Subject: Perforating die for 460 mm sheet, 20 a year

Hello,

We equip small panel makers with press tools. We need a die set that pierces a band of round holes across sheet metal in each press stroke, then lets the next band join it without a break.

The holes are 5 mm, staggered at 60 degrees on an 8 mm pitch, with 43 and 44 holes in alternate rows. The sheet is 458 to 462 mm wide: aluminium to 2 mm (shear strength 140 N/mm²) or mild steel to 1 mm (280 N/mm²). Some customers feed by hand, others with a roll feed at 60 strokes a minute. With the roll feed we want at least 1.5 m of pattern a minute. Burrs should stay under 0.1 mm and the sheet should come out flat.

The press is rated at 1,100 kN, and we load it to nine tenths at most. It has a 30 mm stroke, and its shut height can be set from 240 to 300 mm. The tool may cover 900 mm left to right and 270 mm front to back. The bolster takes three M16 strap clamps along the front and three along the back, at 255 mm centres, on ledges 20 to 30 mm high. The ram is a flat face with edge clamps. The bolster has no slug hole, but we can blow air in from one end.

The whole set may weigh 320 kg. For service our hoist lifts 250 kg, so each half must stay under that.

Punches and die should last 1.5 million strokes, with sharpening. A broken punch must be replaceable singly. Wearing parts and screws should follow DIN or ISO where a standard exists.

Our own tool shop will build the sets to order. It has two toolmakers and no budget for patterns or dedicated tooling. We are aiming at a works cost of 16,000 euros a set.

Regards,
Purchasing, press tools

**Design reasoning**

**1. How many rows the press can cut**

Each hole in 2 mm aluminium needs π × 5 × 2 × 140 = 4.4 kN. Steel of 1 mm at twice the strength needs the same. The rows alternate between 43 and 44 holes, so only an even number of rows lets the next band continue the pattern.

- Two rows advance 13.9 mm a stroke, or 0.83 m a minute at 60 strokes. That is too slow.
- Six rows have 261 holes and need about 1,150 kN, more than the press has.
- Four rows have 174 holes. I design for 770 kN, and the feed is 4 × 6.93 = 27.7 mm.

The two outer rows get 56 mm punches and the inner rows 55.5 mm, so they do not all strike together. I take no credit for that in the force.

**2. Holding the sheet flat and stripping it**

A fixed stripper is cheaper, but it leaves the sheet free to lift and bend during the cut. I choose a sprung plate that clamps the sheet first and also guides the punch tips.

Five 40 mm and eleven 50 mm die springs give 5 × 379 + 11 × 572 = 8,187 N/mm. They are squeezed 7.4 mm at rest and 12.9 mm at the bottom, so they give 61 to 106 kN. With the long punches' tips at the sheet's underside they still give 8,187 × 10.9 = 89 kN, or 12% of the piercing force. The bottom squeeze is 17% of their 76 mm length, which is the limit for long life.

**3. A die that can be sharpened**

The die holes are 5.2 mm. The 0.1 mm a side is 5% of the aluminium's thickness and 10% of the steel's. Below a 7 mm land each hole opens to 6 mm, so slugs fall free. Sharpening may take 4 mm and still leave 3 mm of land.

The die plate is one piece of D2, 35 mm thick. Sections would be cheaper to replace, but a joint through the field would halve the 2.8 mm webs. The plate bridges a 32 mm slug slot. Taken as a strip resting on the slot's edges, with 2 mm in every 8 solid at the relief and 31 mm of thickness left after sharpening, it sees 10,000 N·mm/mm ÷ (31²/6 × 2/8), about 250 N/mm². That leaves out the stress peaks at the holes, fatigue and the give of the lower shoe, which overhangs the tunnel by 16 mm a side. Whether hardened D2 carries them has to be worked out; if not, the plate must be thicker.

**4. Getting rid of 174 slugs a stroke**

The bolster is closed, so the lower shoe stands on two S235 risers, 90 mm high, with a 64 mm tunnel between them. It is open at both ends for the air jet. The risers also hold the clamp pockets, each over a 24 mm ledge.

**5. Keeping punches and die in line**

Two 32 mm pillars with ball guides stand at the right end. A second pair at the left would add about 85 mm of shoe and riser, some 23 kg, and two more ball guides. I leave it out to save cost.

Instead, four 16 mm guide pins run in bushes in the stripper and die plate, at both ends of the plates. Their play is 0.03 mm on the diameter, against 0.1 mm of cutting clearance a side. They fill the 25 mm die bushes through the whole 30 mm stroke.

Only the punch plate's pin seats are held to a 0.025 mm position. The bushes are bonded in while they sit on the pins, so their own seats need only 0.1 mm. That eases the grinding of two large plates.

**6. Holding the punches**

The punches are bought to DIN 9844 A, in M2. Each carries 4,425 N ÷ 19.6 mm² = 226 N/mm². At most 10.5 mm of each is unguided between punch plate and stripper.

Their 7 mm heads sit 8 mm apart, so separate counterbores would leave walls under 1 mm. One 356 × 32 mm recess holds them all. A 9.5 mm backing plate at 48 HRC gives the heads a hard face. Shims behind it, and under the die plate, make up what sharpening removes.

**7. Setting depth and sheet position**

Four stop blocks, 98.5 mm high, show the setter the bottom of the stroke, where the punches are 1.5 and 2 mm inside the die.

Two stock guides adjust the channel from 457.4 to 463.4 mm. Two gauge pins stand 2 mm proud, one feed behind the last row. In hand feeding, the sheet is lifted over them until its end holes drop on. The guides' lips leave 4.5 mm for this. Hands are then beside the open tool, so it must get a fixed guard with a slot that passes the lifted sheet but no finger. Its room around the clamps has to be worked out. For a roll feed the gauge pins are left out; taking them out means lifting the die plate.

**Making 20 sets a year**

- Shoes (C45) and risers: milled from plate, ground and drilled. The shoes are stress-relieved before grinding.
- Die plate, stripper and punch plate (D2): drilled and tapped soft, air-hardened, ground, then wire-cut for the punches. The wire needs only a start hole and no special tool.
- Backing plate (D2): milled, hardened and ground, with clearance holes only.
- Stock guides (42CrMo4): milled, hardened and ground.
- Pillars, guide bushes and pins (100Cr6), gauge pins (O1) and stop blocks (42CrMo4): turned, hardened and ground.
- Cage stops: turned and zinc-plated. Cage springs: coiled.
- Bought: punches, die springs, ball cages, pin bushes, shoulder bolts, screws, dowels and the eye bolt.

**Assembly**

1. Load pins and punches into the punch plate and grind their heads flush. Add the backing plate and upper shoe, screw together, ream the shoe through the punch plate and dowel.
2. Insert the springs. Fit the stripper with its bushes and draw it up on its bolts. Bond the die plate's bushes on the same pins.
3. Screw and dowel the lower shoe to the risers. Press in the pillars.
4. Fit the die plate with its gauge pins below, ream the shoe through it and dowel it, then fit the stock guides, stop blocks and eye bolt.
5. Add cage springs, cages and cage stops.
6. Put the guide bushes into the upper shoe with retaining compound and lower the upper half. The bond cures on the closed set.

**Check against the brief**

- Pattern and sheet width: met. The channel covers 458 to 462 mm.
- Output: met with a roll feed, 60 × 27.7 mm = 1.66 m a minute against 1.5.
- Hand feeding: missed until the tool has its fixed guard.
- Press load: met with sharp punches, 770 + 106 = 876 kN against 990. Blunting may add 114 kN, 15% of the piercing force, before they must be sharpened. The punch field lies 40 mm right of the set's middle; whether the press takes that off-centre load must be worked out from its data, or the field moved.
- Shut height: met, 268.5 mm, within 240 to 300. The set stands 298.5 mm high at the top of the stroke.
- Footprint: met without the guard, about 785 × 240 mm including the eye bolt, against 900 × 270. With the guard it is to be checked, as only 15 mm are left at front and back.
- Clamping: met. Each riser has three pockets at 255 mm centres over 24 mm ledges, and the upper shoe overhangs its plates by 35 mm at front and back for the ram clamps.
- Mass: met without the guard, 279 kg against 320; the guard may add 41. The halves are estimated at 177 and 102 kg, under the hoist's 250.
- Burr and flatness: to be tested.
- Life: to be tested. At 0.2 mm per 100,000 strokes, 4 mm would give 2 million.
- Single punch replacement: met, but the upper half must be taken apart.
- Standard parts: missed for the guides. Punches, die springs, screws, dowels and shoulder bolts follow DIN or ISO; the guide pillars, guide bushes and guide pins are our own. Bought ones must replace them wherever DIN or ISO has them, with bores and heights matched to the nearest sizes.
- Slug removal: to be tested with the air jet.
- Cost: not costed. Bought parts and the two toolmakers' hours have to be added up against 16,000 euros. One pair of pillars, bonded bushes and bought punches serve it.

Weak spots I accept, except the last, which stays open:

- The left end relies on the inner pins alone.
- Only three of the seven ball rows are in the bush at the top of the stroke.
- The springs' resultant lies 13 mm from the middle of the punch field.
- One chipped web can cost a whole die plate.
- The corner threads lift only the opened lower half. The closed set goes on forks, or in slings on a crane that carries its 279 kg, as your hoist lifts only 250. Someone may still hang it from these threads, so they are M12: two carry 2 × 240 = 480 kg at 45 degrees, where two M8 would carry 200 kg, less than the set's 279. The pillars stand 48 mm from them, so that the eye bolts turn in past the ball cages. At 45 degrees the slings would run into the upper shoe; their way past it has to be worked out.

The model that follows does not yet show the guard, the slings' way past the upper shoe or the standard guide parts. We will not release the set until all three are in and the open sums and tests are done.

design.py (build123d, millimetres) builds the pieces and their assembly, and ends with product, the parts list, where each made piece names the folder of its shop programs. Its other words: bodies: what moves as one, the first standing still; joins: how the copies of a body hold; joints: a tree, each at 0 in the pose drawn; lifts_off: kept on by its weight, or free to be pulled out; stops: copies that meet at the end of a range; couples: gears, screws, belts and cables; followers: pushed along until they touch; springs: their two ends; order: each copy with the way it comes from, and how far; show: about six seconds of the product at work; prop: only held or worked on; planet: wheels on a carrier; part_of: the larger machine; yearly: how many are made in a year; spec: the ratings, loads, sizes and flows of such a product; tolerances: datums, sizes and fits that matter, by piece.

FILE: design.py
"""Perforating die set: one press stroke pierces four staggered rows of 5 mm holes at 8 mm pitch.

Every plate has its origin on the centre line of the set, on its own underside.
"""
from math import radians, sin

from build123d import *


# Shoes and risers
SHOE_L, SHOE_W = 780, 240
UPPER_T, LOWER_T, DAYLIGHT = 40, 40, 102
RISER_W, RISER_H = 88, 90
CORNER, EDGE, MOUTH = 1.5, 1, 0.5  # chamfers of upright corners, edges, and the mouths of holes and pockets
BREAK = 0.3  # chamfer at the ends of a face whose long edges lie tight on the next plate
CLAMP_POCKETS = [(-255, 110), (0, 100), (255, 110)]  # middle and length; they take the bolster's M16 strap clamps
POCKET_Z, POCKET_H, POCKET_R = 40, 32, 6
POCKET_DEPTH = 36

# The work: 2 mm aluminium or 1 mm mild steel
SHEET_W, SHEET_T = 460, 2
PIERCING_FORCE, PRESS_FORCE = 770_000, 1_100_000  # newtons
STROKE = 30  # the working stroke, through which the guide pins fill their bushes
HOLE_D, PITCH, ROWS, PER_ROW = 5, 8, 4, 44
ROW_STEP = PITCH * sin(radians(60))
SAMPLE_AT = (105, 21)
FIELD_X = 40  # middle of the punch field

# The plates between the shoes, flush with their left end
STACK_L, STACK_W = 695, 150
STACK_X = (STACK_L - SHOE_L) / 2
DIE_T, STRIPPER_T = 35, 25
HOLDER_W, HOLDER_T, BACKING_T = 170, 22, 9.5  # punch plate and backing plate
DIE_HOLE_D, LAND = HOLE_D + 0.2, 7  # cutting clearance of 0.1 a side; 3 of the land outlast the sharpening
RELIEF_D = 6  # stepped relief below the land
STRIPPER_HOLE_D, HOLDER_HOLE_D = HOLE_D + 0.1, HOLE_D + 0.01
SLOT_L, SLOT_W, SLOT_R = 356, 32, 9  # slug slot, and recess for the punch heads
HEAD_ROOM = 0.5  # keeps the heads of die bushes and gauge pins inside the die plate's underside

# Punches DIN 9844 A, ordered in two lengths to lessen the shock. What sharpening takes off them, 4 at most, is made up
# by a shim behind the backing plate, and likewise under the die plate, so that springs and stop blocks keep their lengths
PUNCH_L, STAGGER, ENTRY = 56, 0.5, 1.5
HEAD_D, HEAD_H, HEAD_R, HEAD_RELIEF = 7, 4, 0.3, 0.4  # a chamfer in the punch plate clears the radius

# Cap screws ISO 4762 M10 of class 12.9, and pull dowels ISO 8735
SCREW_D, SCREW_CORE, SCREW_CLEAR = 10, 8.5, 11
CBORE_D, CBORE_DEPTH = 17, 14
LOWER_SCREW_L, UPPER_SCREW_L, TAP_DEPTH, CORE_DEPTH = 40, 50, 22, 26
DOWEL_D, DOWEL_FIT, DOWEL_L, DOWEL_SUNK = 10, 0.01, 60, 6  # m6
PULL_D, PULL_DEPTH = 6, 10  # the thread by which a dowel is drawn
VENT_D = 7  # leaves a step under each dowel of the lower half
LEDGE_Y, LIFT_X, LIFT_Y = 106, 370, 104
RISER_SCREW_XS, RISER_DOWEL_XS = (-342, -181, -23, 135, 308), (-267, 221)

# Eye bolt DIN 580 M12, 340 kg straight and 240 kg at 45 degrees. The four corner threads lift only the opened lower
# half, 177 kg; the closed set goes on forks, or in two slings under its risers
LIFT_D, LIFT_CORE, LIFT_PITCH, LIFT_MOUTH = 12, 10.2, 1.75, 1
EYE_D, EYE_WIRE, EYE_Z, EYE_TURN = 54, 12, 27, 25
COLLAR_D, COLLAR_H, EYE_THREAD_L = 30, 10, 20.5

# Threads for DIN 580 M12 eye bolts, to either side of the centre of mass of the upper half and of the die plate
HOIST_D, HOIST_CORE = 12, 10.2
UPPER_HOIST_XS, DIE_HOIST_XS = (-110, 70), (-330, 240)

# Stripper bolts ISO 7379 12 x 60
BOLT_D, BOLT_L, BOLT_THREAD_L, BOLT_HEAD_D, BOLT_HEAD_H = 12, 60, 16, 18, 9
BOLT_CLEAR, BOLT_CBORE_D, BOLT_Y = 13, 19, 57

# Die springs ISO 10243 extra heavy, named by their holes. Together they strip with 89 kN, 12 % of the piercing force
SPRING_D, SPRING_RATE, LARGE_SPRING_D, LARGE_SPRING_RATE = 40, 379, 50, 572  # rates in N/mm
SPRING_FREE, SPRING_SQUEEZE = 76, 12.9  # 17 % at the bottom of the stroke, the limit for long life
SPRING_PLAY, SPRING_SEAT, SPRING_TURNS, SPRING_WIRE_H = 1, 3, 6, 8.5

# Ball guides: die post 32, bush seat 54
PILLAR_X, PILLAR_Y = 338, 68  # the eye bolts turn in past the cages
PILLAR_D, PILLAR_L = 32, 168
PILLAR_FIT, PRESS_FIT, BOND_GAP, RUNNING_FIT, BALL_PRELOAD = 0.05, 0.02, 0.1, 0.03, 0.01  # on the diameter
BALL_D, BALLS_A_ROW, BALL_ROWS, BALL_STEP = 4, 16, 7, 7.5
CAGE_D, CAGE_BORE, CAGE_L = 39, 33, 55
BUSH_D, BUSH_BORE, BUSH_L, BUSH_LEAD = 54, PILLAR_D + 2 * BALL_D - BALL_PRELOAD, 79.5, 2
BUSH_SUNK = 0.5  # below the top of the upper shoe, so that the ram never bears on it
BUSH_SEAT_L = UPPER_T - BUSH_SUNK
FLANGE_D, FLANGE_H = 58, 5  # seats the bush under the upper shoe
BOND_GROOVES, GROOVE_W, GROOVE_DEPTH = (50, 60, 70), 2, 0.5
COIL_WIRE, COIL_TURNS, COIL_FREE = 3, 7, 80  # free length
CAP_T, DISH_D, DISH_DEPTH, DISH_SLOPE = 4.5, 29, 1.5, 1.5
CAP_SCREW_D, CAP_SCREW_L, CAP_CLEAR = 5, 16, 5.5  # button screw ISO 7380
CAP_CORE, CAP_TAP_DEPTH, CAP_CORE_DEPTH = 4.2, 16, 20

# Inner guide pins, and their headed bushes. These are bonded into stripper and die plate while they sit on the pins and
# shims centre the punches: the bond takes up any offset between the seats of the three plates, and the bores keep their size
PIN_D, PIN_L, PIN_HEAD_D, PIN_NOSE, PIN_LEAD, PIN_CLEAR = 16, 120, 19, 2, 2, 17
PIN_XS, PIN_Y, OIL_GROOVES, PIN_CBORE_D = (-365, 285), 55, (12, 24, 36, 48), 20
LINER_D, LINER_HEAD_D, LINER_HEAD_H, LINER_CBORE_D = 22, 25, 3, 26
LINER_SEAT_D = LINER_D + BOND_GAP
PIN_POSITION, LINER_POSITION = 0.025, 0.1  # the zones in which the axes of their seats lie
STRIPPER_LINER_L, DIE_LINER_L = 16, 25
DRAIN_W, DRAIN_DEPTH = 10, 3  # lets air and oil out from under the pins into the tunnel

# Stock guides: two lipped rails, set to the sheet's width in their slots, and held by button screws ISO 7380
GUIDE_W, GUIDE_T, GUIDE_FRONT, GUIDE_BACK = 28, 7, -68, 112
LIP_W, LIP_GAP, FLARE_W, FLARE_L = 3, 4.5, 3, 12
SHEET_PLAY, GUIDE_ADJUST = 0.4, 1.5  # each rail moves so far either way
GUIDE_ROOM, GUIDE_POCKET_DEPTH, GUIDE_POCKET_R = 2.5, 7.5, 5  # their room in the stripper
GUIDE_SCREW_L, GUIDE_SCREW_X, GUIDE_SCREW_Y, GUIDE_CBORE_W, GUIDE_CBORE_DEPTH = 50, 15, 32, 11.5, 3.5

# Gauge pins, one feed behind the end holes of the last row. The sheet's edge meets them for the first hit; after that it
# is lifted on until those holes drop over them. They are left out where a roll feed sets the step
GAUGE_D, GAUGE_H, GAUGE_NOSE, GAUGE_FIT = 4.8, 2, 0.3, 0.02
GAUGE_CBORE_D, GAUGE_RELIEF_DEPTH = 8, 3
FEED = ROWS * ROW_STEP

# Stop blocks, from shoe to shoe
STOP_D, STOP_XS, STOP_Y, STOP_CLEAR = 30, (-286, 340), 20, 32
STOP_SCREW_L, STOP_CBORE_D, STOP_CBORE_DEPTH = 60, 11, 50

# The M6 screws of stock guides and stop blocks, which go into the lower shoe
SMALL_D, SMALL_CORE, SMALL_CLEAR, SMALL_TAP_DEPTH, SMALL_CORE_DEPTH = 6, 5, 6.6, 14, 18

# Heights, with the stripper resting on the die plate
LOWER_TOP = RISER_H + LOWER_T
DIE_TOP = LOWER_TOP + DIE_T
STRIPPER_TOP = DIE_TOP + STRIPPER_T
UPPER_Z = LOWER_TOP + DAYLIGHT
TOP = UPPER_Z + UPPER_T
BACKING_Z = UPPER_Z - BACKING_T
HOLDER_Z = BACKING_Z - HOLDER_T
PILLAR_TOP = RISER_H + PILLAR_L
BUSH_Z = UPPER_Z + BUSH_SEAT_L - BUSH_L
BOLT_CBORE_DEPTH = TOP - STRIPPER_TOP - BOLT_L
SPRING_Z = STRIPPER_TOP - SPRING_SEAT
RISER_DOWEL_DEPTH, DIE_DOWEL_DEPTH = (DOWEL_SUNK + DOWEL_L + 1 - above for above in (LOWER_T, DIE_T))
RAM_DOWN = BACKING_Z - (PUNCH_L - STAGGER) - DIE_TOP + ENTRY
RAM_UP = STROKE - RAM_DOWN
STOP_H = DAYLIGHT - RAM_DOWN
SPRING_L = SPRING_FREE - SPRING_SQUEEZE + RAM_DOWN + SHEET_T
SPRING_POCKET_DEPTH = SPRING_Z + SPRING_L - UPPER_Z
# The bush picks up the top row of balls with the cage at its stop; from there the cage goes half its way
RAM_OPEN = PILLAR_TOP - (CAGE_L - (BALL_ROWS - 1) * BALL_STEP) / 2 - (BUSH_Z + BUSH_LEAD)
CAGE_Z = PILLAR_TOP - CAGE_L - RAM_OPEN / 2
COIL_L = CAGE_Z - LOWER_TOP


def pairs(xs, y):
    """Places on both sides of the centre line."""
    return [(x, side * y) for x in xs for side in (-1, 1)]


def hole_rows(middle):
    """The rows of the pattern from front to back; every other one is a hole shorter."""
    counts = [PER_ROW - 1 + row % 2 for row in range(ROWS)]
    return [[(middle + (k - (n - 1) / 2) * PITCH, (row - (ROWS - 1) / 2) * ROW_STEP) for k in range(n)]
            for row, n in enumerate(counts)]


PUNCH_ROWS = hole_rows(FIELD_X)
PUNCHES = sum(PUNCH_ROWS, [])
LONG_PUNCHES, SHORT_PUNCHES = PUNCH_ROWS[0] + PUNCH_ROWS[3], PUNCH_ROWS[1] + PUNCH_ROWS[2]
PILLARS = pairs([PILLAR_X], PILLAR_Y)
LIFT_HOLES = pairs([-LIFT_X, LIFT_X], LIFT_Y)
RISER_SCREWS, RISER_DOWELS = pairs(RISER_SCREW_XS, LEDGE_Y), pairs(RISER_DOWEL_XS, LEDGE_Y)
HOLDER_SCREWS = ([(-328, 0), (-244, 0), (-148, 0), (-112, 70), (-100, -70), (-58, -32), (-25, 32), (158, -68), (166, 68)]
                 + pairs([-256, -187, 98], 64) + pairs([6], 70) + pairs([58], 32)
                 + [(226, 0)])  # holds the right end of the punch field against the stripping force
HOLDER_DOWELS = pairs([-240, 245], 51)
BOLTS = [(-372, 0), (-58, -BOLT_Y), (-35, BOLT_Y)] + pairs([-315, -215, 70, 225], BOLT_Y)
SPRINGS = [(-89, -40), (-23, -40), (280, 0)] + pairs([243], 23)
LARGE_SPRINGS = [(-80, 44)] + pairs([-190], 27) + pairs([-138, 27, 130, 190], 44)
SPRING_HOLES = [(SPRINGS, SPRING_D), (LARGE_SPRINGS, LARGE_SPRING_D)]
UPPER_HOISTS, DIE_HOISTS = ([(x, 0) for x in xs] for xs in (UPPER_HOIST_XS, DIE_HOIST_XS))
PINS = pairs(PIN_XS, PIN_Y)
DIE_SCREWS, DIE_DOWELS = pairs(range(-330, 221, 110), 55), [(-250, -20), (250, 20)]
GUIDE_XS = {side: FIELD_X + side * (SHEET_W + SHEET_PLAY) / 2 for side in (-1, 1)}
GUIDE_SCREWS = pairs([x + side * GUIDE_SCREW_X for side, x in GUIDE_XS.items()], GUIDE_SCREW_Y)
GUIDE_PIN_HOLES, GUIDE_PIN_HOLE_D = pairs([PIN_XS[1] - GUIDE_XS[1]], PIN_Y), PIN_D + 2 * GUIDE_ADJUST + 0.5
# Middle, width and length of the stripper's pockets over the rails; they run out at its back
GUIDE_POCKETS = [(x + side * (GUIDE_W - LIP_W) / 2, (GUIDE_FRONT + GUIDE_BACK) / 2,
                  GUIDE_W + LIP_W + 2 * GUIDE_ROOM, GUIDE_BACK - GUIDE_FRONT + 2 * GUIDE_ROOM) for side, x in GUIDE_XS.items()]
GAUGES = [(x, y + FEED) for x, y in (PUNCH_ROWS[-1][0], PUNCH_ROWS[-1][-1])]
SAMPLE_W = 2 * GAUGES[0][1] - GAUGE_D  # laid against the gauge pins, it gets the band in its middle
STOPS = pairs(STOP_XS, STOP_Y)
STACK_STOPS = STOPS[:2]  # the left pair stands in holes through the plates

ON_FLOOR = (Align.CENTER, Align.CENTER, Align.MIN)
HANGING = (Align.CENTER, Align.CENTER, Align.MAX)


def at(places, z):
    return Locations(*[(x, y, z) for x, y in places])


def slab(length, width, thick, middle=(0, 0), ends=(0, -1)):
    """A plate, chamfered at its corners and round its underside (0) and top (-1); a face left out has its short edges broken."""
    with BuildPart() as plate:
        with Locations(middle):
            Box(length, width, thick, align=ON_FLOOR)
        for end in (0, -1):
            rim = plate.edges().group_by(Axis.Z)[end]
            if end in ends:
                chamfer(rim, EDGE)
            else:
                chamfer(rim.filter_by(Axis.Y), BREAK)
        with BuildSketch() as outline:
            with Locations(middle):
                Rectangle(length, width)
            chamfer(outline.vertices(), CORNER)
        extrude(amount=thick, mode=Mode.INTERSECT)
    return plate.part


def chamfered_holes(places, z, d, depth=None, mouth=MOUTH):
    with at(places, z):
        CounterSinkHole(d / 2, d / 2 + mouth, depth, counter_sink_angle=90)


def counterbores(places, z, clear=SCREW_CLEAR, d=CBORE_D, depth=CBORE_DEPTH):
    chamfered_holes(places, z, d, depth)
    with at(places, z):
        Hole(clear / 2)


def blind_threads(places, z, d=SCREW_D, core=SCREW_CORE, depth=TAP_DEPTH, core_depth=CORE_DEPTH, mouth=MOUTH):
    chamfered_holes(places, z, d, depth, mouth)
    with at(places, z):
        Hole(core / 2, core_depth)


def plain_holes(places, z, d, depth=None):
    with at(places, z):
        Hole(d / 2, depth)


def spring_holes(z, depth=None):
    for places, d in SPRING_HOLES:
        plain_holes(places, z, d, depth)


def make_riser(side):
    """One of the two rails under the lower shoe; the slugs fall between them."""
    with BuildPart() as riser:
        add(slab(SHOE_L, RISER_W, RISER_H, (0, side * (SHOE_W - RISER_W) / 2), ends=[0]))
        with BuildSketch(Plane.XZ.offset(-side * SHOE_W / 2)):
            for x, length in CLAMP_POCKETS:
                with Locations((x, POCKET_Z)):
                    RectangleRounded(length, POCKET_H, POCKET_R)
        extrude(amount=side * POCKET_DEPTH, mode=Mode.SUBTRACT)
        chamfer(riser.edges(Select.LAST).group_by(Axis.Y)[0 if side < 0 else -1], MOUTH)
        blind_threads([(x, side * LEDGE_Y) for x in RISER_SCREW_XS], RISER_H)
        dowels = [(x, side * LEDGE_Y) for x in RISER_DOWEL_XS]
        chamfered_holes(dowels, RISER_H, DOWEL_D, RISER_DOWEL_DEPTH)
        plain_holes(dowels, RISER_H, VENT_D, RISER_H - POCKET_Z)
    return riser.part


def make_front_riser():
    return make_riser(-1)


def make_rear_riser():
    return make_riser(1)


def make_lower_shoe():
    with BuildPart() as shoe:
        add(slab(SHOE_L, SHOE_W, LOWER_T, ends=[-1]))
        with BuildSketch():
            with Locations((FIELD_X, 0)):
                RectangleRounded(SLOT_L, SLOT_W, SLOT_R)
        extrude(amount=LOWER_T, mode=Mode.SUBTRACT)
        with BuildSketch():
            with Locations(*[(x, 0) for x in PIN_XS]):
                SlotCenterToCenter(2 * PIN_Y, DRAIN_W, rotation=90)
        extrude(amount=DRAIN_DEPTH, mode=Mode.SUBTRACT)
        counterbores(RISER_SCREWS, LOWER_T)
        chamfered_holes(RISER_DOWELS, LOWER_T, DOWEL_D)
        counterbores(DIE_DOWELS, LOWER_T, VENT_D, DOWEL_D, DIE_DOWEL_DEPTH)
        blind_threads(DIE_SCREWS, LOWER_T)
        blind_threads(LIFT_HOLES, LOWER_T, LIFT_D, LIFT_CORE, mouth=LIFT_MOUTH)
        blind_threads(STOPS + GUIDE_SCREWS, LOWER_T, SMALL_D, SMALL_CORE, SMALL_TAP_DEPTH, SMALL_CORE_DEPTH)
        chamfered_holes(PILLARS, LOWER_T, PILLAR_D)
        chamfered_holes(PINS, LOWER_T, PIN_CLEAR)
    return shoe.part


def make_die_plate():
    with BuildPart() as die:
        add(slab(STACK_L, STACK_W, DIE_T, (STACK_X, 0), ends=[-1]))
        counterbores(DIE_SCREWS, DIE_T)
        plain_holes(STACK_STOPS, DIE_T, STOP_CLEAR)
        chamfered_holes(PINS, DIE_T, LINER_SEAT_D)
        plain_holes(PINS, 0, LINER_CBORE_D, LINER_HEAD_H + HEAD_ROOM)
        plain_holes(DIE_DOWELS, DIE_T, DOWEL_D)
        chamfered_holes(DIE_HOISTS, DIE_T, HOIST_D)  # they also jack it off its dowels
        plain_holes(GUIDE_SCREWS, DIE_T, SMALL_CLEAR)
        plain_holes(GAUGES, DIE_T, GAUGE_D + GAUGE_FIT)
        plain_holes(GAUGES, 0, GAUGE_CBORE_D, HEAD_H + HEAD_ROOM)
        plain_holes(PUNCHES, DIE_T, DIE_HOLE_D)
        plain_holes(PUNCHES, 0, RELIEF_D, DIE_T - LAND)
    return die.part


def make_stripper():
    with BuildPart() as stripper:
        add(slab(STACK_L, STACK_W, STRIPPER_T, (STACK_X, 0)))
        with BuildSketch():
            for x, y, width, length in GUIDE_POCKETS:
                with Locations((x, y)):
                    RectangleRounded(width, length, GUIDE_POCKET_R)
        extrude(amount=GUIDE_POCKET_DEPTH, mode=Mode.SUBTRACT)
        spring_holes(STRIPPER_T, SPRING_SEAT)
        plain_holes(BOLTS, STRIPPER_T, SCREW_D)
        plain_holes(PINS, STRIPPER_T, LINER_SEAT_D)
        plain_holes(PINS, STRIPPER_T, LINER_CBORE_D, LINER_HEAD_H)
        plain_holes(GAUGES, 0, GAUGE_CBORE_D, GAUGE_RELIEF_DEPTH)
        plain_holes(STACK_STOPS, STRIPPER_T, STOP_CLEAR)
        plain_holes(PUNCHES, STRIPPER_T, STRIPPER_HOLE_D)
    return stripper.part


def make_punch_plate():
    with BuildPart() as holder:
        add(slab(STACK_L, HOLDER_W, HOLDER_T, (STACK_X, 0)))
        with BuildSketch(Plane.XY.offset(HOLDER_T)):
            with Locations((FIELD_X, 0)):
                RectangleRounded(SLOT_L, SLOT_W, SLOT_R)
        extrude(amount=-HEAD_H, mode=Mode.SUBTRACT)
        with at(PINS, HOLDER_T):
            CounterBoreHole(PIN_D / 2, PIN_CBORE_D / 2, HEAD_H)
        spring_holes(HOLDER_T)
        plain_holes(STACK_STOPS, HOLDER_T, STOP_CLEAR)
        plain_holes(BOLTS, HOLDER_T, BOLT_CLEAR)
        plain_holes(HOLDER_SCREWS, HOLDER_T, SCREW_D)
        plain_holes(HOLDER_DOWELS, HOLDER_T, DOWEL_D)
        chamfered_holes(PUNCHES, HOLDER_T - HEAD_H, HOLDER_HOLE_D, mouth=HEAD_RELIEF)
    return holder.part


def make_backing_plate():
    with BuildPart() as backing:
        add(slab(STACK_L, HOLDER_W, BACKING_T, (STACK_X, 0), ends=[0]))
        spring_holes(BACKING_T)
        plain_holes(STACK_STOPS, BACKING_T, STOP_CLEAR)
        plain_holes(BOLTS, BACKING_T, BOLT_CLEAR)
        plain_holes(HOLDER_SCREWS + HOLDER_DOWELS, BACKING_T, SCREW_CLEAR)
    return backing.part


def make_upper_shoe():
    """Its top is ground flat for the ram, which holds it by strap clamps."""
    with BuildPart() as shoe:
        add(slab(SHOE_L, SHOE_W, UPPER_T))
        counterbores(HOLDER_SCREWS, UPPER_T)
        counterbores(BOLTS, UPPER_T, BOLT_CLEAR, BOLT_CBORE_D, BOLT_CBORE_DEPTH)
        chamfered_holes(HOLDER_DOWELS, UPPER_T, DOWEL_D)
        chamfered_holes(PILLARS, UPPER_T, BUSH_D)
        spring_holes(0, SPRING_POCKET_DEPTH)
        blind_threads(UPPER_HOISTS, UPPER_T, HOIST_D, HOIST_CORE)
        with Locations(Location((0, SHOE_W / 2, UPPER_T / 2), (-90, 0, 0))):  # two more in its back turn the half over
            blind_threads(UPPER_HOISTS, 0, HOIST_D, HOIST_CORE)
    return shoe.part


def ring_grooves(d, heights):
    with BuildPart() as rings:
        with BuildSketch(Plane.XZ):
            with Locations(*[(d / 2, z) for z in heights]):
                Rectangle(2 * GROOVE_DEPTH, GROOVE_W)
        revolve(axis=Axis.Z)
    return rings.part


def make_guide_pin():
    """Fast in the punch plate, which it enters on a taper; runs in the bushes of stripper and die plate."""
    with BuildPart() as pin:
        Cylinder((PIN_D - RUNNING_FIT) / 2, PIN_L, align=ON_FLOOR)
        fillet(pin.edges().sort_by(Axis.Z)[0], PIN_NOSE)
        with Locations((0, 0, PIN_L - HOLDER_T)):
            Cone((PIN_D - RUNNING_FIT) / 2, (PIN_D + PRESS_FIT) / 2, PIN_LEAD, align=HANGING)
        with Locations((0, 0, PIN_L)):
            Cylinder((PIN_D + PRESS_FIT) / 2, HOLDER_T, align=HANGING)
            Cylinder(PIN_HEAD_D / 2, HEAD_H, align=HANGING)
        add(ring_grooves(PIN_D, OIL_GROOVES), mode=Mode.SUBTRACT)
    return pin.part


def make_stock_guide(side):
    """Origin on the guiding face, at the centre line of the set."""
    with BuildPart() as guide:
        with Locations((side * (GUIDE_W - LIP_W) / 2, (GUIDE_FRONT + GUIDE_BACK) / 2)):
            Box(GUIDE_W + LIP_W, GUIDE_BACK - GUIDE_FRONT, GUIDE_T, align=ON_FLOOR)
        with BuildSketch():
            channel = [(-LIP_W, GUIDE_FRONT), (FLARE_W, GUIDE_FRONT), (0, GUIDE_FRONT + FLARE_L),
                       (0, GUIDE_BACK - FLARE_L), (FLARE_W, GUIDE_BACK), (-LIP_W, GUIDE_BACK)]
            Polygon(*[(side * x, y) for x, y in channel[::side]], align=None)
        extrude(amount=LIP_GAP, mode=Mode.SUBTRACT)
        for width, depth in ((SMALL_CLEAR, GUIDE_T), (GUIDE_CBORE_W, GUIDE_CBORE_DEPTH)):
            with BuildSketch(Plane.XY.offset(GUIDE_T)):
                with Locations(*pairs([side * GUIDE_SCREW_X], GUIDE_SCREW_Y)):
                    SlotCenterToCenter(2 * GUIDE_ADJUST, width)
            extrude(amount=-depth, mode=Mode.SUBTRACT)
        if side > 0:
            plain_holes(GUIDE_PIN_HOLES, GUIDE_T, GUIDE_PIN_HOLE_D)
    return guide.part


def make_left_stock_guide():
    return make_stock_guide(-1)


def make_right_stock_guide():
    return make_stock_guide(1)


def make_gauge_pin():
    """Its head is trapped between the die plate and the lower shoe."""
    with BuildPart() as gauge:
        Cylinder(GAUGE_D / 2, DIE_T + GAUGE_H, align=ON_FLOOR)
        chamfer(gauge.edges().sort_by(Axis.Z)[-1], GAUGE_NOSE)
        Cylinder(HEAD_D / 2, HEAD_H, align=ON_FLOOR)
    return gauge.part


def make_stop_block():
    with BuildPart() as stop:
        Cylinder(STOP_D / 2, STOP_H, align=ON_FLOOR)
        chamfer(stop.edges().filter_by(GeomType.CIRCLE), MOUTH)
        with Locations((0, 0, STOP_H)):
            CounterBoreHole(SMALL_CLEAR / 2, STOP_CBORE_D / 2, STOP_CBORE_DEPTH)
    return stop.part


def make_guide_pillar():
    """Origin on the top. Its foot is tight in the lower shoe and stands on the riser."""
    with BuildPart() as pillar:
        Cylinder(PILLAR_D / 2, PILLAR_L, align=HANGING)
        with Locations((0, 0, -PILLAR_L)):
            Cylinder((PILLAR_D + PILLAR_FIT) / 2, LOWER_T, align=ON_FLOOR)
        rims = pillar.edges().filter_by(GeomType.CIRCLE).sort_by(Axis.Z)
        chamfer([rims[0], rims[-1]], EDGE)
        blind_threads([(0, 0)], 0, CAP_SCREW_D, CAP_CORE, CAP_TAP_DEPTH, CAP_CORE_DEPTH)
    return pillar.part


def make_guide_bush():
    with BuildPart() as bush:
        Cylinder((BUSH_D - BOND_GAP) / 2, BUSH_L, align=ON_FLOOR)
        chamfer(bush.edges().filter_by(GeomType.CIRCLE), MOUTH)
        with Locations((0, 0, BUSH_L - BUSH_SEAT_L)):
            Cylinder(FLANGE_D / 2, FLANGE_H, align=HANGING)
        Hole(BUSH_BORE / 2)
        chamfer(bush.edges().filter_by(GeomType.CIRCLE).group_by(SortBy.RADIUS)[0], BUSH_LEAD)
        add(ring_grooves(BUSH_D, BOND_GROOVES), mode=Mode.SUBTRACT)
    return bush.part


def make_cage_stop():
    with BuildPart() as cap:
        with BuildSketch(Plane.XZ):
            floor = CAP_T - DISH_DEPTH
            Polygon((CAP_CLEAR / 2, 0), (CAGE_D / 2, 0), (CAGE_D / 2, CAP_T - MOUTH), (CAGE_D / 2 - MOUTH, CAP_T),
                    (DISH_D / 2, CAP_T), (DISH_D / 2 - DISH_SLOPE, floor), (CAP_CLEAR / 2, floor), align=None)
        revolve(axis=Axis.Z)
    return cap.part


def tube(d, bore, length):
    with BuildPart() as sleeve:
        Cylinder(d / 2, length, align=ON_FLOOR)
        Hole(bore / 2)
    return sleeve.part


def make_cage_spring():
    return tube(CAGE_D, CAGE_D - 2 * COIL_WIRE, COIL_L)


def make_sample_strip():
    with BuildPart() as strip:
        with BuildSketch():
            Rectangle(SHEET_W, SAMPLE_W)
            with Locations(*sum(hole_rows(0), [])):
                Circle(HOLE_D / 2, mode=Mode.SUBTRACT)
        extrude(amount=SHEET_T)
    return strip.part


# Bought parts

def make_punch(length):
    """Origin on the back of the head. The end is ground flat and its rim left sharp: that is the cutting edge."""
    with BuildPart() as punch:
        Cylinder(HOLE_D / 2, length, align=HANGING)
        Cylinder(HEAD_D / 2, HEAD_H, align=HANGING)
        under_head = punch.edges().filter_by(GeomType.CIRCLE).group_by(Axis.Z)[1]
        fillet(under_head.sort_by(SortBy.RADIUS)[0], HEAD_R)
    return punch.part


def make_cage_balls():
    with BuildPart() as balls:
        for row in range(BALL_ROWS):
            with Locations((0, 0, CAGE_L / 2 + (row - (BALL_ROWS - 1) / 2) * BALL_STEP)):
                with PolarLocations((PILLAR_D + BALL_D) / 2, BALLS_A_ROW, row * 180 / BALLS_A_ROW):
                    Sphere(BALL_D / 2)
    return balls.part


def make_ball_cage():
    with BuildPart() as cage:
        add(tube(CAGE_D, CAGE_BORE, CAGE_L))
        add(make_cage_balls(), mode=Mode.SUBTRACT)
    return cage.part


def make_die_spring(hole):
    """Flat wire with ground ends, drawn at its fitted length."""
    d, bore = hole - SPRING_PLAY, hole / 2 + SPRING_PLAY
    r, wire_w = (d + bore) / 4, (d - bore) / 2
    with BuildPart() as spring:
        with BuildLine():
            Helix(SPRING_L / SPRING_TURNS, SPRING_L, r)
        with BuildSketch(Plane.XZ):
            with Locations((r, 0)):
                RectangleRounded(wire_w, SPRING_WIRE_H, SPRING_WIRE_H / 4)
        sweep(is_frenet=True)
        split(bisect_by=Plane.XY, keep=Keep.TOP)
        split(bisect_by=Plane.XY.offset(SPRING_L), keep=Keep.BOTTOM)
    return spring.part


def make_pin_bush(length):
    """Origin on the back of the head."""
    with BuildPart() as bush:
        Cylinder(LINER_D / 2, length, align=HANGING)
        chamfer(bush.edges().sort_by(Axis.Z)[0], MOUTH)
        Cylinder(LINER_HEAD_D / 2, LINER_HEAD_H, align=HANGING)
        Hole(PIN_D / 2)
        chamfer(bush.edges().filter_by(GeomType.CIRCLE).group_by(SortBy.RADIUS)[0], MOUTH)
    return bush.part


def socket_head(d, height, key, depth):
    with BuildPart() as head:
        Cylinder(d / 2, height, align=ON_FLOOR)
        chamfer(head.edges().sort_by(Axis.Z)[-1], height / 10)
        with BuildSketch(Plane.XY.offset(height)):
            RegularPolygon(key / 2, 6, major_radius=False)
        extrude(amount=-depth, mode=Mode.SUBTRACT)
    return head.part


def make_cap_screw(d, length):
    head_d, key = {6: (10, 5), 10: (16, 8)}[d]
    with BuildPart() as screw:
        Cylinder(d / 2, length, align=HANGING)
        chamfer(screw.edges().sort_by(Axis.Z)[0], 0.6)
        add(socket_head(head_d, d, key, 0.55 * d))
    return screw.part


def make_stripper_bolt():
    with BuildPart() as bolt:
        Cylinder(SCREW_D / 2, BOLT_L + BOLT_THREAD_L, align=HANGING)
        Cylinder(BOLT_D / 2, BOLT_L, align=HANGING)
        add(socket_head(BOLT_HEAD_D, BOLT_HEAD_H, 6, 5))
    return bolt.part


def make_button_screw(d, length):
    head_d, head_h, crown_d, key, key_depth = {5: (9.5, 2.75, 4.6, 3, 1.6), 6: (10.5, 3.3, 5.6, 4, 2.1)}[d]
    with BuildPart() as screw:
        with BuildSketch(Plane.XZ):
            with BuildLine():
                Polyline((crown_d / 2, head_h), (0, head_h), (0, 0), (head_d / 2, 0), (head_d / 2, 0.4))
                RadiusArc((head_d / 2, 0.4), (crown_d / 2, head_h), -head_d / 2)
            make_face()
        revolve(axis=Axis.Z)
        Cylinder(d / 2, length, align=HANGING)
        with BuildSketch(Plane.XY.offset(head_h)):
            RegularPolygon(key / 2, 6, major_radius=False)
        extrude(amount=-key_depth, mode=Mode.SUBTRACT)
    return screw.part


def make_dowel():
    with BuildPart() as dowel:
        Cylinder((DOWEL_D + DOWEL_FIT) / 2, DOWEL_L, align=ON_FLOOR)
        chamfer(dowel.edges().filter_by(GeomType.CIRCLE), 1)
        plain_holes([(0, 0)], DOWEL_L, PULL_D, PULL_DEPTH)
    return dowel.part


def make_eye_bolt():
    with BuildPart() as eye:
        Cylinder(COLLAR_D / 2, COLLAR_H, align=ON_FLOOR)
        fillet(eye.edges().sort_by(Axis.Z)[-1], COLLAR_H / 2)
        Cylinder(LIFT_D / 2, EYE_THREAD_L, align=HANGING)
        with Locations(Plane.XZ.shift_origin((0, 0, EYE_Z))):
            Torus((EYE_D - EYE_WIRE) / 2, EYE_WIRE / 2)
    return eye.part


def copies(piece, places, z):
    return [Location((x, y, z)) * piece for x, y in places]

if __name__ == "__main__":
    screw, dowel = make_cap_screw(SCREW_D, LOWER_SCREW_L), make_dowel()
    assembly = Compound(children=[
        Location((0, 0, 0)) * make_front_riser(),  # Front riser-1
        Location((0, 0, 0)) * make_rear_riser(),  # Rear riser-1
        Location((0, 0, RISER_H)) * make_lower_shoe(),  # Lower shoe-1
        *copies(screw, RISER_SCREWS, LOWER_TOP - CBORE_DEPTH),  # Riser screw
        *copies(dowel, RISER_DOWELS, LOWER_TOP - DOWEL_SUNK - DOWEL_L),  # Riser dowel
        Location((LIFT_X, -LIFT_Y, LOWER_TOP), (0, 0, EYE_TURN)) * make_eye_bolt(),  # Eye bolt-1
        Location((0, 0, LOWER_TOP)) * make_die_plate(),  # Die plate-1
        *copies(screw, DIE_SCREWS, DIE_TOP - CBORE_DEPTH),  # Die screw
        *copies(dowel, DIE_DOWELS, DIE_TOP - DOWEL_SUNK - DOWEL_L),  # Die dowel
        *copies(Rot(X=180) * make_pin_bush(DIE_LINER_L), PINS, LOWER_TOP + HEAD_ROOM),  # Die bush
        *copies(make_gauge_pin(), GAUGES, LOWER_TOP),  # Gauge pin
        Location((GUIDE_XS[-1], 0, DIE_TOP)) * make_left_stock_guide(),  # Left stock guide-1
        Location((GUIDE_XS[1], 0, DIE_TOP)) * make_right_stock_guide(),  # Right stock guide-1
        *copies(make_button_screw(SMALL_D, GUIDE_SCREW_L), GUIDE_SCREWS, DIE_TOP + GUIDE_T - GUIDE_CBORE_DEPTH),  # Guide screw
        *copies(make_stop_block(), STOPS, LOWER_TOP),  # Stop block
        *copies(make_cap_screw(SMALL_D, STOP_SCREW_L), STOPS, LOWER_TOP + STOP_H - STOP_CBORE_DEPTH),  # Stop screw
        *copies(make_guide_pillar(), PILLARS, PILLAR_TOP),  # Guide pillar
        *copies(make_cage_spring(), PILLARS, LOWER_TOP),  # Cage spring
        *copies(make_ball_cage(), PILLARS, CAGE_Z),  # Ball cage
        *copies(make_cage_balls(), PILLARS, CAGE_Z),  # Cage balls
        *copies(make_cage_stop(), PILLARS, PILLAR_TOP),  # Cage stop
        *copies(make_button_screw(CAP_SCREW_D, CAP_SCREW_L), PILLARS, PILLAR_TOP + CAP_T - DISH_DEPTH),  # Button screw
        Location((0, 0, DIE_TOP)) * make_stripper(),  # Stripper-1
        *copies(make_stripper_bolt(), BOLTS, TOP - BOLT_CBORE_DEPTH),  # Stripper bolt
        *copies(make_pin_bush(STRIPPER_LINER_L), PINS, STRIPPER_TOP),  # Stripper bush
        *copies(make_die_spring(SPRING_D), SPRINGS, SPRING_Z),  # Die spring
        *copies(make_die_spring(LARGE_SPRING_D), LARGE_SPRINGS, SPRING_Z),  # Large die spring
        Location((0, 0, HOLDER_Z)) * make_punch_plate(),  # Punch plate-1
        *copies(make_punch(PUNCH_L), LONG_PUNCHES, BACKING_Z),  # Long punch
        *copies(make_punch(PUNCH_L - STAGGER), SHORT_PUNCHES, BACKING_Z),  # Short punch
        *copies(make_guide_pin(), PINS, BACKING_Z - PIN_L),  # Guide pin
        Location((0, 0, BACKING_Z)) * make_backing_plate(),  # Backing plate-1
        Location((0, 0, UPPER_Z)) * make_upper_shoe(),  # Upper shoe-1
        *copies(make_cap_screw(SCREW_D, UPPER_SCREW_L), HOLDER_SCREWS, TOP - CBORE_DEPTH),  # Upper screw
        *copies(dowel, HOLDER_DOWELS, TOP - DOWEL_SUNK - DOWEL_L),  # Upper dowel
        *copies(make_guide_bush(), PILLARS, BUSH_Z),  # Guide bush
        Location((*SAMPLE_AT, TOP)) * make_sample_strip(),  # Sample strip-1
    ])


def named(piece, places):
    return [f"{piece}-{k + 1}" for k in range(len(places))]


def made(name, material, finish, **more):
    return {name: {"folder": name.lower().replace(" ", "_"), "material": material, "finish": finish, **more}}


def joined(piece, places, how, *plates):
    return [[copy, plate, how] for copy in named(piece, places) for plate in plates]


def put(names, travel, way=1):
    return {"put": names, "from": [0, 0, way], "travel": travel}


def male_thread(d, pitch, start, length):
    return [{"male": True, "d": d, "pitch": pitch, "from": [0, 0, -start], "to": [0, 0, -start - length]}]


def stock_punch(length):
    return {"bought": f"piercing punch DIN 9844 A {HOLE_D} x {length}, hardened to 61 HRC, head drawn back to 50",
            "material": "high-speed steel M2", "finish": "steel"}


def die_spring(hole, rate, grams):
    return {"bought": f"die spring ISO 10243 {hole} x {SPRING_FREE} extra heavy, {rate} N/mm",
            "material": "spring steel", "finish": "yellow paint", "grams": grams}


def pin_bush(length):
    return {"bought": f"headed guide bush {PIN_D} x {LINER_D} x {length}, bronze with graphite plugs",
            "material": "bronze", "finish": "bronze"}


def pin_seats(d, thick, position, **more):
    """The four seats of the inner guides, held to the plate's underside and to two of them that lie diagonally."""
    seats = [[x, y, thick / 2] for x, y in PINS]
    return {"datums": [[STACK_X, -PIN_Y - PIN_D, 0], seats[0], seats[-1]],
            "features": [{"at": seat, "d": d, "position": position, **more} for seat in seats]}


UP = [0, 0, 1]
BALL_CAGE = {"bought": f"ball cage for die post {PILLAR_D}, {PILLAR_D} x {BUSH_BORE:.0f} x {CAGE_L}"}
DOWEL = {"bought": f"hardened pull dowel ISO 8735 {DOWEL_D} m6 x {DOWEL_L}", "material": "steel", "finish": "steel"}
CAGES = ["front cage", "rear cage"]
DIE_SPRINGS = named("Die spring", SPRINGS) + named("Large die spring", LARGE_SPRINGS)
product = {
    "name": "Perforating die set",
    "yearly": 20,
    "part_of": "power press",
    "pieces": {
        **made("Front riser", "mild steel S235", "#d9a400 paint", inside="steel"),
        **made("Rear riser", "mild steel S235", "#d9a400 paint", inside="steel"),
        **made("Lower shoe", "steel C45", "#d9a400 paint", inside="steel"),
        **made("Upper shoe", "steel C45", "steel"),
        **made("Die plate", "tool steel D2", "#5c5a57 steel"),
        **made("Stripper", "tool steel D2", "#5c5a57 steel"),
        **made("Punch plate", "tool steel D2", "#5c5a57 steel"),
        **made("Backing plate", "tool steel D2", "#5c5a57 steel"),
        **made("Guide pin", "bearing steel 100Cr6", "steel"),
        **made("Left stock guide", "alloy steel 42CrMo4", "steel"),
        **made("Right stock guide", "alloy steel 42CrMo4", "steel"),
        **made("Gauge pin", "tool steel O1", "steel"),
        **made("Stop block", "alloy steel 42CrMo4", "steel"),
        **made("Guide pillar", "bearing steel 100Cr6", "steel"),
        **made("Guide bush", "bearing steel 100Cr6", "steel"),
        **made("Cage stop", "free-cutting steel 11SMnPb30", "#ab9c6e zinc"),
        **made("Cage spring", "spring steel", "blackened steel"),
        # the sample is bought as plain sheet and pierced by the die itself
        "Sample strip": {"bought": "aluminium sheet 2 mm, the trial piece that this die pierced",
                         "material": "aluminium 5052-H32", "finish": "aluminium", "prop": True},
        "Ball cage": {**BALL_CAGE, "material": "brass", "finish": "brass"},
        "Cage balls": {**BALL_CAGE, "material": "steel", "finish": "chrome"},
        "Long punch": stock_punch(PUNCH_L),
        "Short punch": stock_punch(PUNCH_L - STAGGER),
        "Die spring": die_spring(SPRING_D, SPRING_RATE, 350),
        "Large die spring": die_spring(LARGE_SPRING_D, LARGE_SPRING_RATE, 560),
        "Stripper bush": pin_bush(STRIPPER_LINER_L),
        "Die bush": pin_bush(DIE_LINER_L),
        "Stripper bolt": {"bought": f"shoulder screw ISO 7379 {BOLT_D} x {BOLT_L}, M10, 12.9, with locking patch",
                          "material": "steel", "finish": "blackened steel",
                          "threads": male_thread(SCREW_D, 1.5, BOLT_L, BOLT_THREAD_L)},
        "Eye bolt": {"bought": f"eye bolt DIN 580 M{LIFT_D}", "material": "steel", "finish": "zinc steel",
                     "threads": male_thread(LIFT_D, LIFT_PITCH, 0, EYE_THREAD_L)},
        "Riser screw": {"bought": f"ISO4762 M{SCREW_D}x{LOWER_SCREW_L}", "finish": "blackened steel"},
        "Die screw": {"bought": f"ISO4762 M{SCREW_D}x{LOWER_SCREW_L}", "finish": "blackened steel"},
        "Upper screw": {"bought": f"ISO4762 M{SCREW_D}x{UPPER_SCREW_L}", "finish": "blackened steel"},
        "Stop screw": {"bought": f"ISO4762 M{SMALL_D}x{STOP_SCREW_L}", "finish": "blackened steel"},
        "Guide screw": {"bought": f"ISO7380 M{SMALL_D}x{GUIDE_SCREW_L}", "finish": "blackened steel"},  # set with thread lock
        "Button screw": {"bought": f"ISO7380 M{CAP_SCREW_D}x{CAP_SCREW_L}", "finish": "zinc steel"},  # set with thread lock
        "Riser dowel": DOWEL,
        "Die dowel": DOWEL,
        "Upper dowel": DOWEL,
    },
    "bodies": {
        "lower half": ["Lower shoe-1"],
        "upper half": ["Upper shoe-1", "Backing plate-1", "Punch plate-1", "Sample strip-1",
                       *named("Long punch", LONG_PUNCHES), *named("Short punch", SHORT_PUNCHES),
                       *named("Guide pin", PINS), *named("Guide bush", PILLARS), *DIE_SPRINGS,
                       *named("Upper screw", HOLDER_SCREWS), *named("Upper dowel", HOLDER_DOWELS)],
        "stripper": ["Stripper-1", *named("Stripper bolt", BOLTS), *named("Stripper bush", PINS)],
        # each ball also spins in its pocket
        **{cage: [f"Ball cage-{k}", f"Cage balls-{k}"] for k, cage in enumerate(CAGES, 1)},
    },
    "joins": [
        # the dowels are a transition fit, m6 in H7; a step or the stripper below keeps a slack one in
        *joined("Riser dowel", RISER_DOWELS, "press", "Lower shoe-1"),
        *[[copy, "Front riser-1" if y < 0 else "Rear riser-1", "press"]
          for copy, (_, y) in zip(named("Riser dowel", RISER_DOWELS), RISER_DOWELS)],
        *joined("Die dowel", DIE_DOWELS, "press", "Lower shoe-1", "Die plate-1"),
        *joined("Upper dowel", HOLDER_DOWELS, "press", "Upper shoe-1", "Punch plate-1"),
        *joined("Guide pillar", PILLARS, "press", "Lower shoe-1"),
        *joined("Guide pin", PINS, "press", "Punch plate-1"),
        *joined("Stripper bush", PINS, "glue", "Stripper-1"),  # anaerobic retaining compound, here and on the next two
        *joined("Die bush", PINS, "glue", "Die plate-1"),
        *joined("Guide bush", PILLARS, "glue", "Upper shoe-1"),
        ["Sample strip-1", "Upper shoe-1", "rests"],  # it is taken off before the die goes into the press
    ],
    "joints": [
        # at work the ram rises to RAM_UP only; the rest of the range opens the set for service
        {"name": "ram", "type": "slide", "on": "lower half", "moves": "upper half", "at": [PILLAR_X, 0, UPPER_Z],
         "axis": UP, "range": [-RAM_DOWN, RAM_OPEN], "lifts_off": True},
        {"name": "strip", "type": "slide", "on": "upper half", "moves": "stripper", "at": [FIELD_X, 0, STRIPPER_TOP],
         "axis": UP, "range": [0, RAM_DOWN + SHEET_T]},
        *[{"name": cage, "type": "slide", "on": "lower half", "moves": cage, "at": [x, y, CAGE_Z], "axis": UP,
           "range": [-RAM_DOWN / 2, RAM_OPEN / 2]} for cage, (x, y) in zip(CAGES, PILLARS)],
    ],
    "stops": [
        {"joint": "ram", "at": -RAM_DOWN, "between": ["Upper shoe-1", "Stop block-1"]},
        {"joint": "strip", "at": 0, "between": ["Stripper bolt-1", "Upper shoe-1"]},
        *[{"joint": cage, "at": RAM_OPEN / 2, "between": [f"Ball cage-{k}", f"Cage stop-{k}"]} for k, cage in enumerate(CAGES, 1)],
    ],
    # at work the stripper lands on the sheet, which lies between it and the die plate
    "followers": [{"joint": "strip", "between": ["Stripper-1", "Die plate-1"], "toward": -1}],
    "couples": [{"follows": cage, "drive": "ram", "ratio": 0.5, "friction": True, "planet": True,
                 "between": [f"Cage balls-{k}", f"Guide bush-{k}"]} for k, cage in enumerate(CAGES, 1)],
    "springs": [
        *[{"copy": copy, "from": ["stripper", [x, y, SPRING_Z]], "to": ["upper half", [x, y, SPRING_Z + SPRING_L]]}
          for copy, (x, y) in zip(DIE_SPRINGS, SPRINGS + LARGE_SPRINGS)],
        *[{"copy": copy, "from": ["lower half", [x, y, LOWER_TOP]], "to": [cage, [x, y, CAGE_Z]]}
          for copy, cage, (x, y) in zip(named("Cage spring", PILLARS), CAGES, PILLARS)],
    ],
    "order": [
        {"put": ["Front riser-1", "Rear riser-1"]},
        put(["Lower shoe-1"], 50),
        put(named("Riser screw", RISER_SCREWS), 70),
        put(named("Riser dowel", RISER_DOWELS), 80),
        put(named("Guide pillar", PILLARS), 50),
        # the top group is built beforehand: the bond of the die bushes cures on its pins
        {"group": "die", "steps": [
            {"put": ["Die plate-1"]},
            put(named("Die bush", PINS) + named("Gauge pin", GAUGES), 50, -1),
        ]},
        put(["@die"], 140),
        put(named("Die screw", DIE_SCREWS), 70),
        put(named("Die dowel", DIE_DOWELS), 80),
        put(["Left stock guide-1", "Right stock guide-1"], 20),
        put(named("Guide screw", GUIDE_SCREWS), 60),
        put(named("Stop block", STOPS), 140),
        put(named("Stop screw", STOPS), 120),
        put(["Eye bolt-1"], 30),
        put(named("Cage spring", PILLARS), 140),
        put(["Ball cage-1", "Cage balls-1"], 100),
        put(["Ball cage-2", "Cage balls-2"], 100),
        put(named("Cage stop", PILLARS), 20),
        put(named("Button screw", PILLARS), 30),
        {"group": "top", "steps": [
            {"put": ["Punch plate-1"]},
            put(named("Guide pin", PINS), 130),
            put(named("Long punch", LONG_PUNCHES), 70),
            put(named("Short punch", SHORT_PUNCHES), 70),
            put(["Backing plate-1"], 20),  # the heads of pins and punches are first ground flush with their plate
            put(["Upper shoe-1"], 20),
            put(named("Upper screw", HOLDER_SCREWS), 80),
            put(named("Upper dowel", HOLDER_DOWELS), 80),
            put(DIE_SPRINGS, 160, -1),
            {"group": "stripper", "steps": [{"put": ["Stripper-1"]}, put(named("Stripper bush", PINS), 30)]},
            put(["@stripper"], 100, -1),
            put(named("Stripper bolt", BOLTS), 110),
            put(named("Guide bush", PILLARS), 90, -1),
        ]},
        # the bond cures on the closed set: the guide pins place the bushes, and the cage springs seat their flanges
        put(["@top"], 180),
        put(["Sample strip-1"], 20),
    ],
    "tolerances": {
        "Punch plate": pin_seats(PIN_D, HOLDER_T, PIN_POSITION, size="H6"),
        "Stripper": pin_seats(LINER_SEAT_D, STRIPPER_T, LINER_POSITION),
        "Die plate": pin_seats(LINER_SEAT_D, DIE_T, LINER_POSITION),
        # dowel holes are reamed at assembly: the risers through the lower shoe, and the shoes through their hardened plates
        "together": [["Lower shoe", "Front riser"], ["Lower shoe", "Rear riser"],
                     ["Lower shoe", "Die plate"], ["Upper shoe", "Punch plate"]],
    },
    "spec": {
        "size": [SHOE_L, SHOE_W, TOP], "grams": 279000,
        "mates": [["Lower shoe-1", f"M{LIFT_D}"], ["Front riser-1", "bolster face"], ["Rear riser-1", "bolster face"],
                  ["Upper shoe-1", "ram face"], ["Upper shoe-1", f"M{HOIST_D}"], ["Die plate-1", f"M{HOIST_D}"]],
        # the drive is the press's own ram, and the force acts only while the punches pass through the sheet
        "work": [{"drive": "ram", "by": "motor", "out": "ram", "travel": STROKE, "newtons": PIERCING_FORCE, "rated": PRESS_FORCE}],
        "loads": [{"on": "Die plate-1", "newtons": PIERCING_FORCE, "way": [0, 0, -1]},
                  {"on": "Long punch-1", "newtons": PIERCING_FORCE / len(PUNCHES), "way": UP}],
    },
    "show": [{"move": {"ram": height}, "seconds": 1} for height in (RAM_OPEN, -RAM_DOWN, RAM_UP, -RAM_DOWN, RAM_UP, 0)],
}
